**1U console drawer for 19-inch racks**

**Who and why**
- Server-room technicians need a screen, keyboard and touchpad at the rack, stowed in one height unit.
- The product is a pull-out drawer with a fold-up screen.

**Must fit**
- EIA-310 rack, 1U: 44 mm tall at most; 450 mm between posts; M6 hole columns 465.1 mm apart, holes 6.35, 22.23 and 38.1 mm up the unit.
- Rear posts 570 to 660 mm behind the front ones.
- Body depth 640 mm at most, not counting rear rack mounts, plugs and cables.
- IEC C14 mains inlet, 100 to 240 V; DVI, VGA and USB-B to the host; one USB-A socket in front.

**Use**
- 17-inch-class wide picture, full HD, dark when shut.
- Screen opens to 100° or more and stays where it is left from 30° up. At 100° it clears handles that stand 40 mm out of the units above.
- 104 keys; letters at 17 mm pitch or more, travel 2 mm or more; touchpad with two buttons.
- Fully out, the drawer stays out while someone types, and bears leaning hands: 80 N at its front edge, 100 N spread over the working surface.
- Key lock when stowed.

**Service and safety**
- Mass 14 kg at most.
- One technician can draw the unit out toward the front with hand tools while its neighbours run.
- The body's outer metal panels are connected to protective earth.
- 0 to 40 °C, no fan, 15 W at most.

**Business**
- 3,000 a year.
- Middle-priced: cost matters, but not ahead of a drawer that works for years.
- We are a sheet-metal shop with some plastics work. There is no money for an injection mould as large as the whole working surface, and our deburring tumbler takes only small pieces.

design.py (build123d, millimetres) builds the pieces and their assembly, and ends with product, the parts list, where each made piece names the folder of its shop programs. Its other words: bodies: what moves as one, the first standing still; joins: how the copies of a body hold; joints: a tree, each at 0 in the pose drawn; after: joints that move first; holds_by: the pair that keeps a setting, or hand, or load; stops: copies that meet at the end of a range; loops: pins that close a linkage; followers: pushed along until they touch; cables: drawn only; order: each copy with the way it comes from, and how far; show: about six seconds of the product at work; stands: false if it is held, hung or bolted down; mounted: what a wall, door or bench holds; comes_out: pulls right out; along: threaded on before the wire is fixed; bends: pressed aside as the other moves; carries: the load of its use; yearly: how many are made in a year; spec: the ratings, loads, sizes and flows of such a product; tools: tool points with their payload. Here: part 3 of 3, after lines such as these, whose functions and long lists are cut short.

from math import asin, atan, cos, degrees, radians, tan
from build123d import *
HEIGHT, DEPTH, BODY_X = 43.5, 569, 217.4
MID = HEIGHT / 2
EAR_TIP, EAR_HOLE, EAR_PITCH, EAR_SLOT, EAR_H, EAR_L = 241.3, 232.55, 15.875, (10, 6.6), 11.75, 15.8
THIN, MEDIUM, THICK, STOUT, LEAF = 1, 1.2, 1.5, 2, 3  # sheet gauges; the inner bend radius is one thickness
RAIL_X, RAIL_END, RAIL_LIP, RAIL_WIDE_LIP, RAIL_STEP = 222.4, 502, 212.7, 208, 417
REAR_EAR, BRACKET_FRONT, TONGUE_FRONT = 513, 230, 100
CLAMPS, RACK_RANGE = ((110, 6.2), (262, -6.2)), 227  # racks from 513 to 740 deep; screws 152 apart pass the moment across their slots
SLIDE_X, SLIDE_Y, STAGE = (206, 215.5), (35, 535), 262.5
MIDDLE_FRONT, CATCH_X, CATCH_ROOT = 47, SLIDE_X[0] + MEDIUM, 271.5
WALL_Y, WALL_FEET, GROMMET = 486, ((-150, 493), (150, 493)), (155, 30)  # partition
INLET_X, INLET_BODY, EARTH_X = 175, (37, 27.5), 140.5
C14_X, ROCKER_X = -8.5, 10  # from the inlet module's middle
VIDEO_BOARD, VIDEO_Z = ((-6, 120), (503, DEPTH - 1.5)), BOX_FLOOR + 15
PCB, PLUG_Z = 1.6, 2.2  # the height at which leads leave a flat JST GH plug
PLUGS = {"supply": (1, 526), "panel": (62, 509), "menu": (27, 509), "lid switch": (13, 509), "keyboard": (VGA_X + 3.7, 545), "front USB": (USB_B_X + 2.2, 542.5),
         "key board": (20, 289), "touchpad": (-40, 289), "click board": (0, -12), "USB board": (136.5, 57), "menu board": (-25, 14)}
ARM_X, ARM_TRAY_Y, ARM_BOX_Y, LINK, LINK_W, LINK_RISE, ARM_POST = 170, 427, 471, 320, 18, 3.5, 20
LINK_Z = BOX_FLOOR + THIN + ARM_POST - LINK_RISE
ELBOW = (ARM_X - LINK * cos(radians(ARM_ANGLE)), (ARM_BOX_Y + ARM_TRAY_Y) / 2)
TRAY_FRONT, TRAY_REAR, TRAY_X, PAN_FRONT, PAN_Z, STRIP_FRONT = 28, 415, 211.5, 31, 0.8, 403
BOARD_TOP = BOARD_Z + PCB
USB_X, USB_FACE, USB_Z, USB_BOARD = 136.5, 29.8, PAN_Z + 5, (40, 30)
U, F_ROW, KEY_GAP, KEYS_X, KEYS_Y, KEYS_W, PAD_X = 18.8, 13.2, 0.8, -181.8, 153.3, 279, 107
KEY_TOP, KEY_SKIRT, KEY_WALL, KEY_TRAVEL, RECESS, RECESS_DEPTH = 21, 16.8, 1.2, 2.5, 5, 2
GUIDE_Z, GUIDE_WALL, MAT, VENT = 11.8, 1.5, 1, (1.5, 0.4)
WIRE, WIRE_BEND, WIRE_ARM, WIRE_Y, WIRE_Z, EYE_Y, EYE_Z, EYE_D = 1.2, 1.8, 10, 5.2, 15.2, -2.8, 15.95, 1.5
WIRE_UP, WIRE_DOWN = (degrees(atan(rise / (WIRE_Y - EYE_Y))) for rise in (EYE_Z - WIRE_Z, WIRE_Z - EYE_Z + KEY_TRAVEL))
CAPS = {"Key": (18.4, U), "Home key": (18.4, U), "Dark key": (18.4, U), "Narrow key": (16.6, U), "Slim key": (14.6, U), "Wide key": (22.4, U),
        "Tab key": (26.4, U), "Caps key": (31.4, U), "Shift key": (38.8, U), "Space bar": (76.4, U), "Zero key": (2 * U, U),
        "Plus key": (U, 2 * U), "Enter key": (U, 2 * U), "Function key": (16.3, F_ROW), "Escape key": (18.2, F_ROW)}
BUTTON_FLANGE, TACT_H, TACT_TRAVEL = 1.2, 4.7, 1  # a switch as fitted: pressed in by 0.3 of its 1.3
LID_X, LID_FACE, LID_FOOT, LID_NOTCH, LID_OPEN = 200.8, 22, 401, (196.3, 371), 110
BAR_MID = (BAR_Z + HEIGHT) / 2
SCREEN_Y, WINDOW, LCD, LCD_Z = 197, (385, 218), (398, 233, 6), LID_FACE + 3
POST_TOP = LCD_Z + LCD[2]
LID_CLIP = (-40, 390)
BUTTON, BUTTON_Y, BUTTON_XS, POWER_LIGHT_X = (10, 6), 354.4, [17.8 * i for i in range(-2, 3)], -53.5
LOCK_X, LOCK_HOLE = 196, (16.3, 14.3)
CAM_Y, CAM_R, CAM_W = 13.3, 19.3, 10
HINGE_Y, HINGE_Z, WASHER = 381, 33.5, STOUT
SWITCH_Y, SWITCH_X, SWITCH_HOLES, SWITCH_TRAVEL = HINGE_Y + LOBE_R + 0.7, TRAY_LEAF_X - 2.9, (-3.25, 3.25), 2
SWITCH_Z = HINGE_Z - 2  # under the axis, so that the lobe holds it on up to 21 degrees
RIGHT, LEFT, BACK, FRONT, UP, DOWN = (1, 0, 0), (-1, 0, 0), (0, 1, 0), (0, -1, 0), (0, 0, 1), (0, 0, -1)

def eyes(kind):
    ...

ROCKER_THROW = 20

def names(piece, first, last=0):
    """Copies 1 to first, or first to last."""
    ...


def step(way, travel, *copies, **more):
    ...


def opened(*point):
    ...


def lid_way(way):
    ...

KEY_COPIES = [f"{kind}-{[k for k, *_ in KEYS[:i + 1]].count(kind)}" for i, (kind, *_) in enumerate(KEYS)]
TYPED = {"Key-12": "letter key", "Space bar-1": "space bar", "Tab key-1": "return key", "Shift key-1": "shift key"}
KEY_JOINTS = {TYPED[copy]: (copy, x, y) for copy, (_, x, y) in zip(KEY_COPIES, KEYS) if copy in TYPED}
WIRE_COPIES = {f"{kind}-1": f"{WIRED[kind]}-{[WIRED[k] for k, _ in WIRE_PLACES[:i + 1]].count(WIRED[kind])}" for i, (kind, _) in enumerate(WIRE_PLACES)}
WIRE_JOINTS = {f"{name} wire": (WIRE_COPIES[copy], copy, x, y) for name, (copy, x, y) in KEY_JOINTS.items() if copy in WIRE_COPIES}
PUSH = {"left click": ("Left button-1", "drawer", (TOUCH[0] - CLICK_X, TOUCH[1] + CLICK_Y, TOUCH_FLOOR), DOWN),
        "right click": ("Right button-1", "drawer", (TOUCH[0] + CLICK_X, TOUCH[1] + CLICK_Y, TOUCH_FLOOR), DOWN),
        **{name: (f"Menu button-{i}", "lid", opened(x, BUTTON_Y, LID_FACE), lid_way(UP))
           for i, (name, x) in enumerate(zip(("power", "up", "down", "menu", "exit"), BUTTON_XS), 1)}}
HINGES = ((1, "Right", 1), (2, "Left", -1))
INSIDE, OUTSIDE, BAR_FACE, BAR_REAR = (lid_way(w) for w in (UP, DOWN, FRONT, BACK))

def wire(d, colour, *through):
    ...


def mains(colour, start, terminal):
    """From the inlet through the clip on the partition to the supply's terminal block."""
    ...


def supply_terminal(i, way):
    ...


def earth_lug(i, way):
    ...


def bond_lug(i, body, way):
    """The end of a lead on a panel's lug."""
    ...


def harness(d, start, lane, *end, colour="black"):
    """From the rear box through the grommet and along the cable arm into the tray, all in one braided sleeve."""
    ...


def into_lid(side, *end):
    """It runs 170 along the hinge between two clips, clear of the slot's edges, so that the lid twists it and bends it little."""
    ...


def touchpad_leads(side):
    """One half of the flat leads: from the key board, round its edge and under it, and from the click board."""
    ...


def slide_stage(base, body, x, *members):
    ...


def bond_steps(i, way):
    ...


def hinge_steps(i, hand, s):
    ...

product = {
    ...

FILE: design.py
    "joints": [
        # In a rack the middle ears stop on the posts; without one they go on to the rails' ends
        {"name": "chassis", "type": "slide", "on": "rails", "moves": "frame", "at": [0, 0, MID], "axis": FRONT, "range": [-THICK, DEPTH], "comes_out": True},
        # A pawl locks each middle member out until the inner one trips it on its way home, where a detent holds it; both are inside the slide and not drawn
        {"name": "right middle", **slide_stage("frame", "right middle", TRAY_X, "Slide middle-1", "Slide outer-1")},
        {"name": "pull", **slide_stage("right middle", "drawer", TRAY_X, "Slide inner-1", "Slide middle-1")},
        {"name": "left middle", **slide_stage("frame", "left middle", -TRAY_X, "Slide middle-2", "Slide outer-2"), "after": {"right middle": STAGE}},
        *[{"name": f"{hand.lower()} release", "type": "hinge", "on": "drawer", "moves": f"{hand.lower()} release", "at": [s * CATCH_X, CATCH_ROOT, MID],
           "axis": [0, 0, -s], "range": [0, 1.6]} for i, hand, s in HINGES],
        {"name": "lid", "type": "hinge", "on": "drawer", "moves": "lid", "at": [0, HINGE_Y, HINGE_Z], "axis": RIGHT, "range": [0, LID_OPEN], "holds_by": ["Friction washer-2", "Lid leaf-1"]},
        {"name": "lock", "type": "hinge", "on": "lid", "moves": "lock", "at": opened(LOCK_X, CAM_Y, BAR_MID), "axis": BAR_REAR, "range": [0, 90], "after": {"lid": LID_OPEN}, "holds_by": ["Lock plug-1", "Lock barrel-1"]},
        {"name": "rocker", "type": "hinge", "on": "frame", "moves": "rocker", "at": [INLET_X + ROCKER_X, DEPTH + 1, MID], "axis": LEFT, "range": [0, ROCKER_THROW], "holds_by": ["Rocker-1", "Mains inlet-1"]},
        {"name": "lid switch", "type": "slide", "on": "drawer", "moves": "lid switch", "at": [SWITCH_X, SWITCH_Y, SWITCH_Z], "axis": BACK, "range": [0, SWITCH_TRAVEL]},
        {"name": "box link", "type": "hinge", "on": "frame", "moves": "box link", "at": [ARM_X, ARM_BOX_Y, LINK_Z + LINK_RISE], "axis": UP},
        {"name": "elbow", "type": "hinge", "on": "box link", "moves": "tray link", "at": [*ELBOW, LINK_Z + LINK_RISE], "axis": UP},
        *[{"name": f"{hand.lower()} bracket", "type": "slide", "on": "rails", "moves": f"{hand.lower()} bracket", "at": [s * RAIL_X, BRACKET_FRONT, MID], "axis": BACK,
           "range": [0, RACK_RANGE], "holds_by": [f"Clamp screw-{2 * i}", f"Rail-{i}"]} for i, hand, s in HINGES],
        *[{"name": part, "type": "slide", "on": body, "moves": part, "at": at, "axis": way, "range": [0, TACT_TRAVEL]}
          for name, (_, body, at, way) in PUSH.items() for part in (name, f"{name} switch")],
        *[{"name": name, "type": "slide", "on": "drawer", "moves": name, "at": [x, y, GUIDE_Z], "axis": DOWN, "range": [0, KEY_TRAVEL]} for name, (_, x, y) in KEY_JOINTS.items()],
        *[{"name": name, "type": "hinge", "on": "drawer", "moves": name, "at": [x, y + WIRE_Y, WIRE_Z], "axis": RIGHT, "range": [0, WIRE_UP + WIRE_DOWN]} for name, (*_, x, y) in WIRE_JOINTS.items()],
    ],
    "stops": [
        {"joint": "chassis", "at": -THICK, "between": ["Chassis side-1", "Rail-1"]},
        *[{"joint": "pull", "at": at, "between": ["Slide inner-1", "Slide middle-1"]} for at in (0, STAGE)],
        *[{"joint": f"{hand.lower()} middle", "at": at, "between": [f"Slide middle-{i}", f"Slide outer-{i}"]} for at in (0, STAGE) for i, hand, _ in HINGES],
        {"joint": "lid", "at": 0, "between": ["Lid leaf-1", "Stop pin-1"]}, {"joint": "lid", "at": LID_OPEN, "between": ["Bumper-1", "Deck-1"]},
        *[{"joint": "lock", "at": at, "between": ["Lock plug-1", "Lock barrel-1"]} for at in (0, 90)],
    ],
    "loops": [{"between": ["tray link", "drawer"], "at": [ARM_X, ARM_TRAY_Y, LINK_Z], "axis": UP},
              *[{"between": [name, TYPED[cap]], "type": "slot", "at": [x + eyes(cap[:-2])[1], y + EYE_Y, EYE_Z], "axis": RIGHT, "along": [0, EYE_Y - WIRE_Y, EYE_Z - WIRE_Z]}
                for name, (_, cap, x, y) in WIRE_JOINTS.items()]],
    "followers": [{"joint": "lid switch", "between": ["Switch plunger-1", "Lid leaf-1"], "toward": -1},
                  *[{"joint": f"{name} switch", "between": [f"Tact plunger-{i}", push[0]], "toward": -1} for i, (name, push) in enumerate(PUSH.items(), 1)],
                  *[{"joint": f"{hand.lower()} release", "between": [f"Slide release-{i}", f"Slide middle-{i}"], "toward": 1} for i, hand, _ in HINGES]],
    "bends": [["Dome mat-1", copy] for copy in TYPED],
    "cables": [
        mains("brown", (INLET_X + ROCKER_X, DEPTH - 27, MID + 7), 0), mains("blue", (INLET_X + ROCKER_X, DEPTH - 27, MID - 7), 1),
        # The inlet's earth has the stud's first lug and nut to itself; the outside earth screw is no part of this path
        wire(2, "green", ("frame", (INLET_X + C14_X - 2, DEPTH - 27, MID), FRONT), earth_lug(1, LEFT)), mains("green", earth_lug(2, FRONT)[1], 2),
        wire(2, "green", earth_lug(2, UP), bond_lug(3, "frame", BACK)),
        wire(2, "green", earth_lug(3, FRONT), ("frame", (INLET_X, 515, 6), RIGHT), bond_lug(1, "frame", BACK)),
        wire(2, "green", bond_lug(1, "frame", (-1, -2, 0)), *[("frame", (x, WALL_Y + 15, 6), LEFT) for x in (INLET_X, -INLET_X)], bond_lug(2, "frame", (-1, 2, 0))),
        harness(1.6, earth_lug(3, UP), 6, ("drawer", (ARM_X + 4, 385, 5), FRONT), ("drawer", (ARM_X + 4, 350, 5), FRONT), bond_lug(4, "drawer", LEFT), colour="green"),
        wire(1.6, "green", bond_lug(4, "drawer", RIGHT), ("drawer", (ARM_X - 5, 375, 6), BACK), *into_lid(2.6, bond_lug(5, "lid", LEFT))),
        wire(1.6, "green", bond_lug(5, "lid", FRONT), bond_lug(6, "lid", LEFT)),
        *[wire(1.6, colour, supply_terminal(i, RIGHT), ("frame", (PLUGS["supply"][0], PLUGS["supply"][1] + y, VIDEO_Z + PCB), DOWN)) for colour, i, y in (("black", 3, -1.25), ("red", 4, 1.25))],
        harness(4, "panel", 0, *into_lid(0, ("lid", opened(LID_CLIP[0] - 45, SCREEN_Y + LCD[1] / 2, LCD_Z + LCD[2] / 2), BAR_FACE))),
        harness(2.5, "menu", 1, *into_lid(-2.2, ("lid", opened(-55, BUTTON_Y - 32, 27), RIGHT),
                                          ("lid", opened(PLUGS["menu board"][0], BUTTON_Y - PLUGS["menu board"][1], POST_TOP), BAR_REAR))),
        harness(3, "keyboard", 2, ("drawer", (120, 385, 5), FRONT), ("drawer", (60, 340, 5), FRONT), ("drawer", (*PLUGS["key board"], BOARD_TOP + PLUG_Z), FRONT)),
        harness(3, "front USB", 3, ("drawer", (ARM_X, 385, 5), FRONT), ("drawer", (194, 320, 5), FRONT), ("drawer", (194, 110, 5), FRONT), ("drawer", (*PLUGS["USB board"], USB_Z + PCB + PLUG_Z), FRONT)),
        *[harness(1.2, "lid switch", lane, ("drawer", (185, SWITCH_Y + y, 17), RIGHT), ("drawer", (SWITCH_X, SWITCH_Y + y, SWITCH_Z - 6.4), UP)) for lane, y in ((4, 2.5), (5, 4))],
        *[lead for side in (-1, 1) for lead in touchpad_leads(side)],
    ],
    "order": [
        # Leads are plugged in and tied before the deck and the covers close; the steps leave them out
        *[hinge_steps(*hinge) for hinge in HINGES],
        {"group": "menu board", "steps": [{"put": ["Menu board-1"]}, step(OUTSIDE, 15, "Power light-1", names("Tact switch", 3, 7), names("Tact plunger", 3, 7))]},
        {"group": "cover", "steps": [{"put": ["Lid cover-1"]}, *bond_steps(6, OUTSIDE), step(BAR_FACE, 30, "Lock barrel-1", "Lock plug-1"),
                                     *[{"put": [c], "path": [lid_way((0, y, 0)), (-30, 0, 0), lid_way((0, 20, 0))]} for c, y in (("Lock plate-1", 13), ("Lock nut-1", 13), ("Lock cam-1", 4))],
                                     step(BAR_REAR, 20, "Cam screw-1")]},
        {"group": "lid", "steps": [
            {"put": ["Bezel-1"]}, step(INSIDE, 25, names("Lid standoff", 7)), *bond_steps(5, INSIDE), step(INSIDE, 25, "Cable clip-3"), step(OUTSIDE, 10, names("Bumper", 2)),
            *[step(INSIDE, 30, c) for c in ("Gasket-1", "LCD module-1", names("LCD clamp", 2), names("Menu button", 5), "@menu board", names("Panel screw", 7), "@Right hinge", "@Left hinge")],
            step(RIGHT, 10, names("Lid leaf screw", 3)), step(LEFT, 10, names("Lid leaf screw", 4, 6)),
            {"put": ["@cover"], "path": [lid_way(w) for w in ((0, -2, 0), (0, 0, 45))]},
            step(RIGHT, 10, names("Lid screw", 3)), step(LEFT, 10, names("Lid screw", 4, 6)), step(BAR_FACE, 25, "Handle-1"), step(BAR_REAR, 12, names("Handle screw", 2)),
            step(LEFT, 20, "Lid switch-1", "Switch plunger-1"), step(LEFT, 15, names("Switch screw", 2))]},
        {"group": "touchpad", "steps": [{"put": ["Touchpad frame-1"]}, step(UP, 15, "Touchpad-1"), step(DOWN, 15, "Left button-1", "Right button-1")]},
        {"group": "click board", "steps": [{"put": ["Click board-1"]}, step(UP, 10, names("Tact switch", 2), names("Tact plunger", 2))]},
        {"group": "key board", "steps": [{"put": ["Key board-1"]}, step(UP, 10, names("Lock light", 3))]},
        {"group": "USB board", "steps": [{"put": ["USB board-1"]}, step(UP, 10, "USB-A socket-1")]},
        {"group": "video board", "steps": [{"put": ["Video board-1"]}, step(UP, 15, "DVI socket-1", "VGA socket-1", "USB-B socket-1")]},
        {"group": "deck plate", "steps": [{"put": ["Deck plate-1"]}, step(UP, 20, names("Deck standoff", 15))]},
        *[{"group": f"wired {cap}", "steps": [{"put": [cap]}, {"put": [w], "path": [(0, 3, -0.3), (0, 0, -12)] if CAPS[cap[:-2]][1] == U else [(-3, 0, -0.3), (0, 0, -12)]}]}
          for cap, w in WIRE_COPIES.items()],
        {"group": "pan", "steps": [
            {"put": ["Pan-1"]}, step(DOWN, 10, names("USB standoff", 2)), step(UP, 5, "Pivot nut-1"), *bond_steps(4, UP), step(FRONT, 20, "Cable clip-2"),
            *[{"put": [f"Edge guard-{i}"], "path": [[4 * s, 0, 0], [0, 25, 0]]} for i, _, s in HINGES],
            {"put": ["@USB board"], "path": [[0, 3, 0], [0, 0, 45]]}, step(UP, 45, names("Board screw", 5, 6)),
            # The bare pan lies upside down on a nest that holds frames, buttons, mat and boards, so that these screws go in from above
            *[step(UP, 45, c) for c in ("@key board", "Dome mat-1", "Key frame-1", "@click board", "@touchpad")], step(DOWN, 15, names("Tapping screw", 14)),
            {"put": ["@lid"], "path": [[0, -15, 0], [0, 0, 60]]}, step(RIGHT, 10, names("Tray leaf screw", 3)), step(LEFT, 10, names("Tray leaf screw", 4, 6)),
            step(UP, 45, "@deck plate"), step(DOWN, 10, names("Pan screw", 15))]},
        {"group": "box cover", "steps": [{"put": ["Box cover-1"]}, *bond_steps(3, DOWN)]},
        {"group": "partition", "steps": [{"put": ["Partition-1"]}, step(FRONT, 10, "Grommet-1"), step(BACK, 15, "Cable clip-1")]},
        {"group": "tray link", "steps": [{"put": ["Cable link-1"]}, step(UP, 5, "Pivot nut-2")]},
        *[{"group": f"{hand} side", "steps": [
            {"put": [f"Chassis side-{i}"]}, step((-s, 0, 0), 10, names("Rail standoff", 2 * i - 1, 2 * i)), *bond_steps(i, (-s, 0, 0)),
            step((-s, 0, 0), 40, f"Slide outer-{i}", f"Slide middle-{i}", f"Slide inner-{i}", f"Slide release-{i}"), step((-s, 0, 0), 15, names("Slide screw", 3 * i - 2, 3 * i))]} for i, hand, s in HINGES],
        {"group": "chassis", "steps": [
            {"put": ["Rear box-1"]}, step(DOWN, 20, "Earth stud-1", names("Video standoff", 4)), step(FRONT, 10, "Earth screw nut-1"), step(UP, 25, "Arm post-1"),
            step(BACK, 35, "Mains inlet-1", "Rocker-1"), step(BACK, 5, "Toothed washer-1"), step(BACK, 12, "Earth screw-1"),
            *[step(UP, 15, c) for c in ("Toothed washer-2", "Earth lug-1", "Earth nut-1", "Earth lug-2", "Earth lug-3", "Earth nut-2")],
            {"put": ["@video board"], "path": [[0, -8, 0], [0, 0, 3], [0, -12, 0], [0, 0, 40]]}, step(UP, 10, names("Board screw", 4)), step(BACK, 10, names("Jack post", 4)),
            {"put": ["Power supply-1"], "path": [[0, -5, 0], [0, 0, 45]]}, step(UP, 45, "@partition"),
            step(RIGHT, 40, "@Right side"), step(LEFT, 40, "@Left side"), step(DOWN, 10, names("Floor screw", 10)),
            step(UP, 50, "@pan"), step(LEFT, 10, names("Tray screw", 3)), step(RIGHT, 10, names("Tray screw", 4, 6)),
            step(UP, 30, "Deck tape-1"), step(UP, 50, "Deck-1"), step(UP, 15, [c for c in KEY_COPIES if c not in WIRE_COPIES]),
            *[step(UP, 15, f"@wired {cap}") for cap in WIRE_COPIES],
            *[step(UP, 45, c) for c in ("@tray link", "Cable link-2", names("Pivot screw", 3), "@box cover", names("Cover screw", 9))]]},
        *[{"group": f"{hand} rail", "steps": [
            {"put": [f"Rail-{i}"]}, step((-s, 0, 0), 20, names("Rail guide", 2 * i - 1, 2 * i)), step((s, 0, 0), 10, names("Rail screw", 8 * i - 7, 8 * i)),
            step(BACK, 410, f"Rear bracket-{i}"), step((s, 0, 0), 10, names("Clamp screw", 2 * i - 1, 2 * i))]} for i, hand, s in HINGES],
        {"put": ["@Right rail"]}, step(LEFT, 30, "@Left rail"), step(FRONT, DEPTH + 10, "@chassis"),
    ],
    "show": [{"move": {"lid": LID_OPEN}, "seconds": 1.2}, {"move": dict.fromkeys(("pull", "right middle", "left middle"), STAGE), "seconds": 1.6},
             {"move": {"lid": 0}, "seconds": 1.4}, {"light": True, "seconds": 0.4},
             *[{"move": {key: v}, "seconds": 0.2} for key in KEY_JOINTS for v in (KEY_TRAVEL, 0)]],
    "carries": [{"on": ["Deck-1"], "newtons": 100}],
    "stands": False, "mounted": [*names("Rail", 2), *names("Chassis side", 2), *names("Rear bracket", 2)],
    "spec": {"size": [2 * EAR_TIP, None, None], "grams": 12000, "volts": 230, "watts": 12.2,
             "mates": [["Rail-1", "rack 19 1U"], ["Mains inlet-1", "C14"]],
             # With the cables and the two rack screws of the middle ears off, the locked drawer's handle draws the chassis out of its rails
             "swap": {"pull": FRONT, "grip": "Handle-1", "release": "lock", "tools": True}},
}
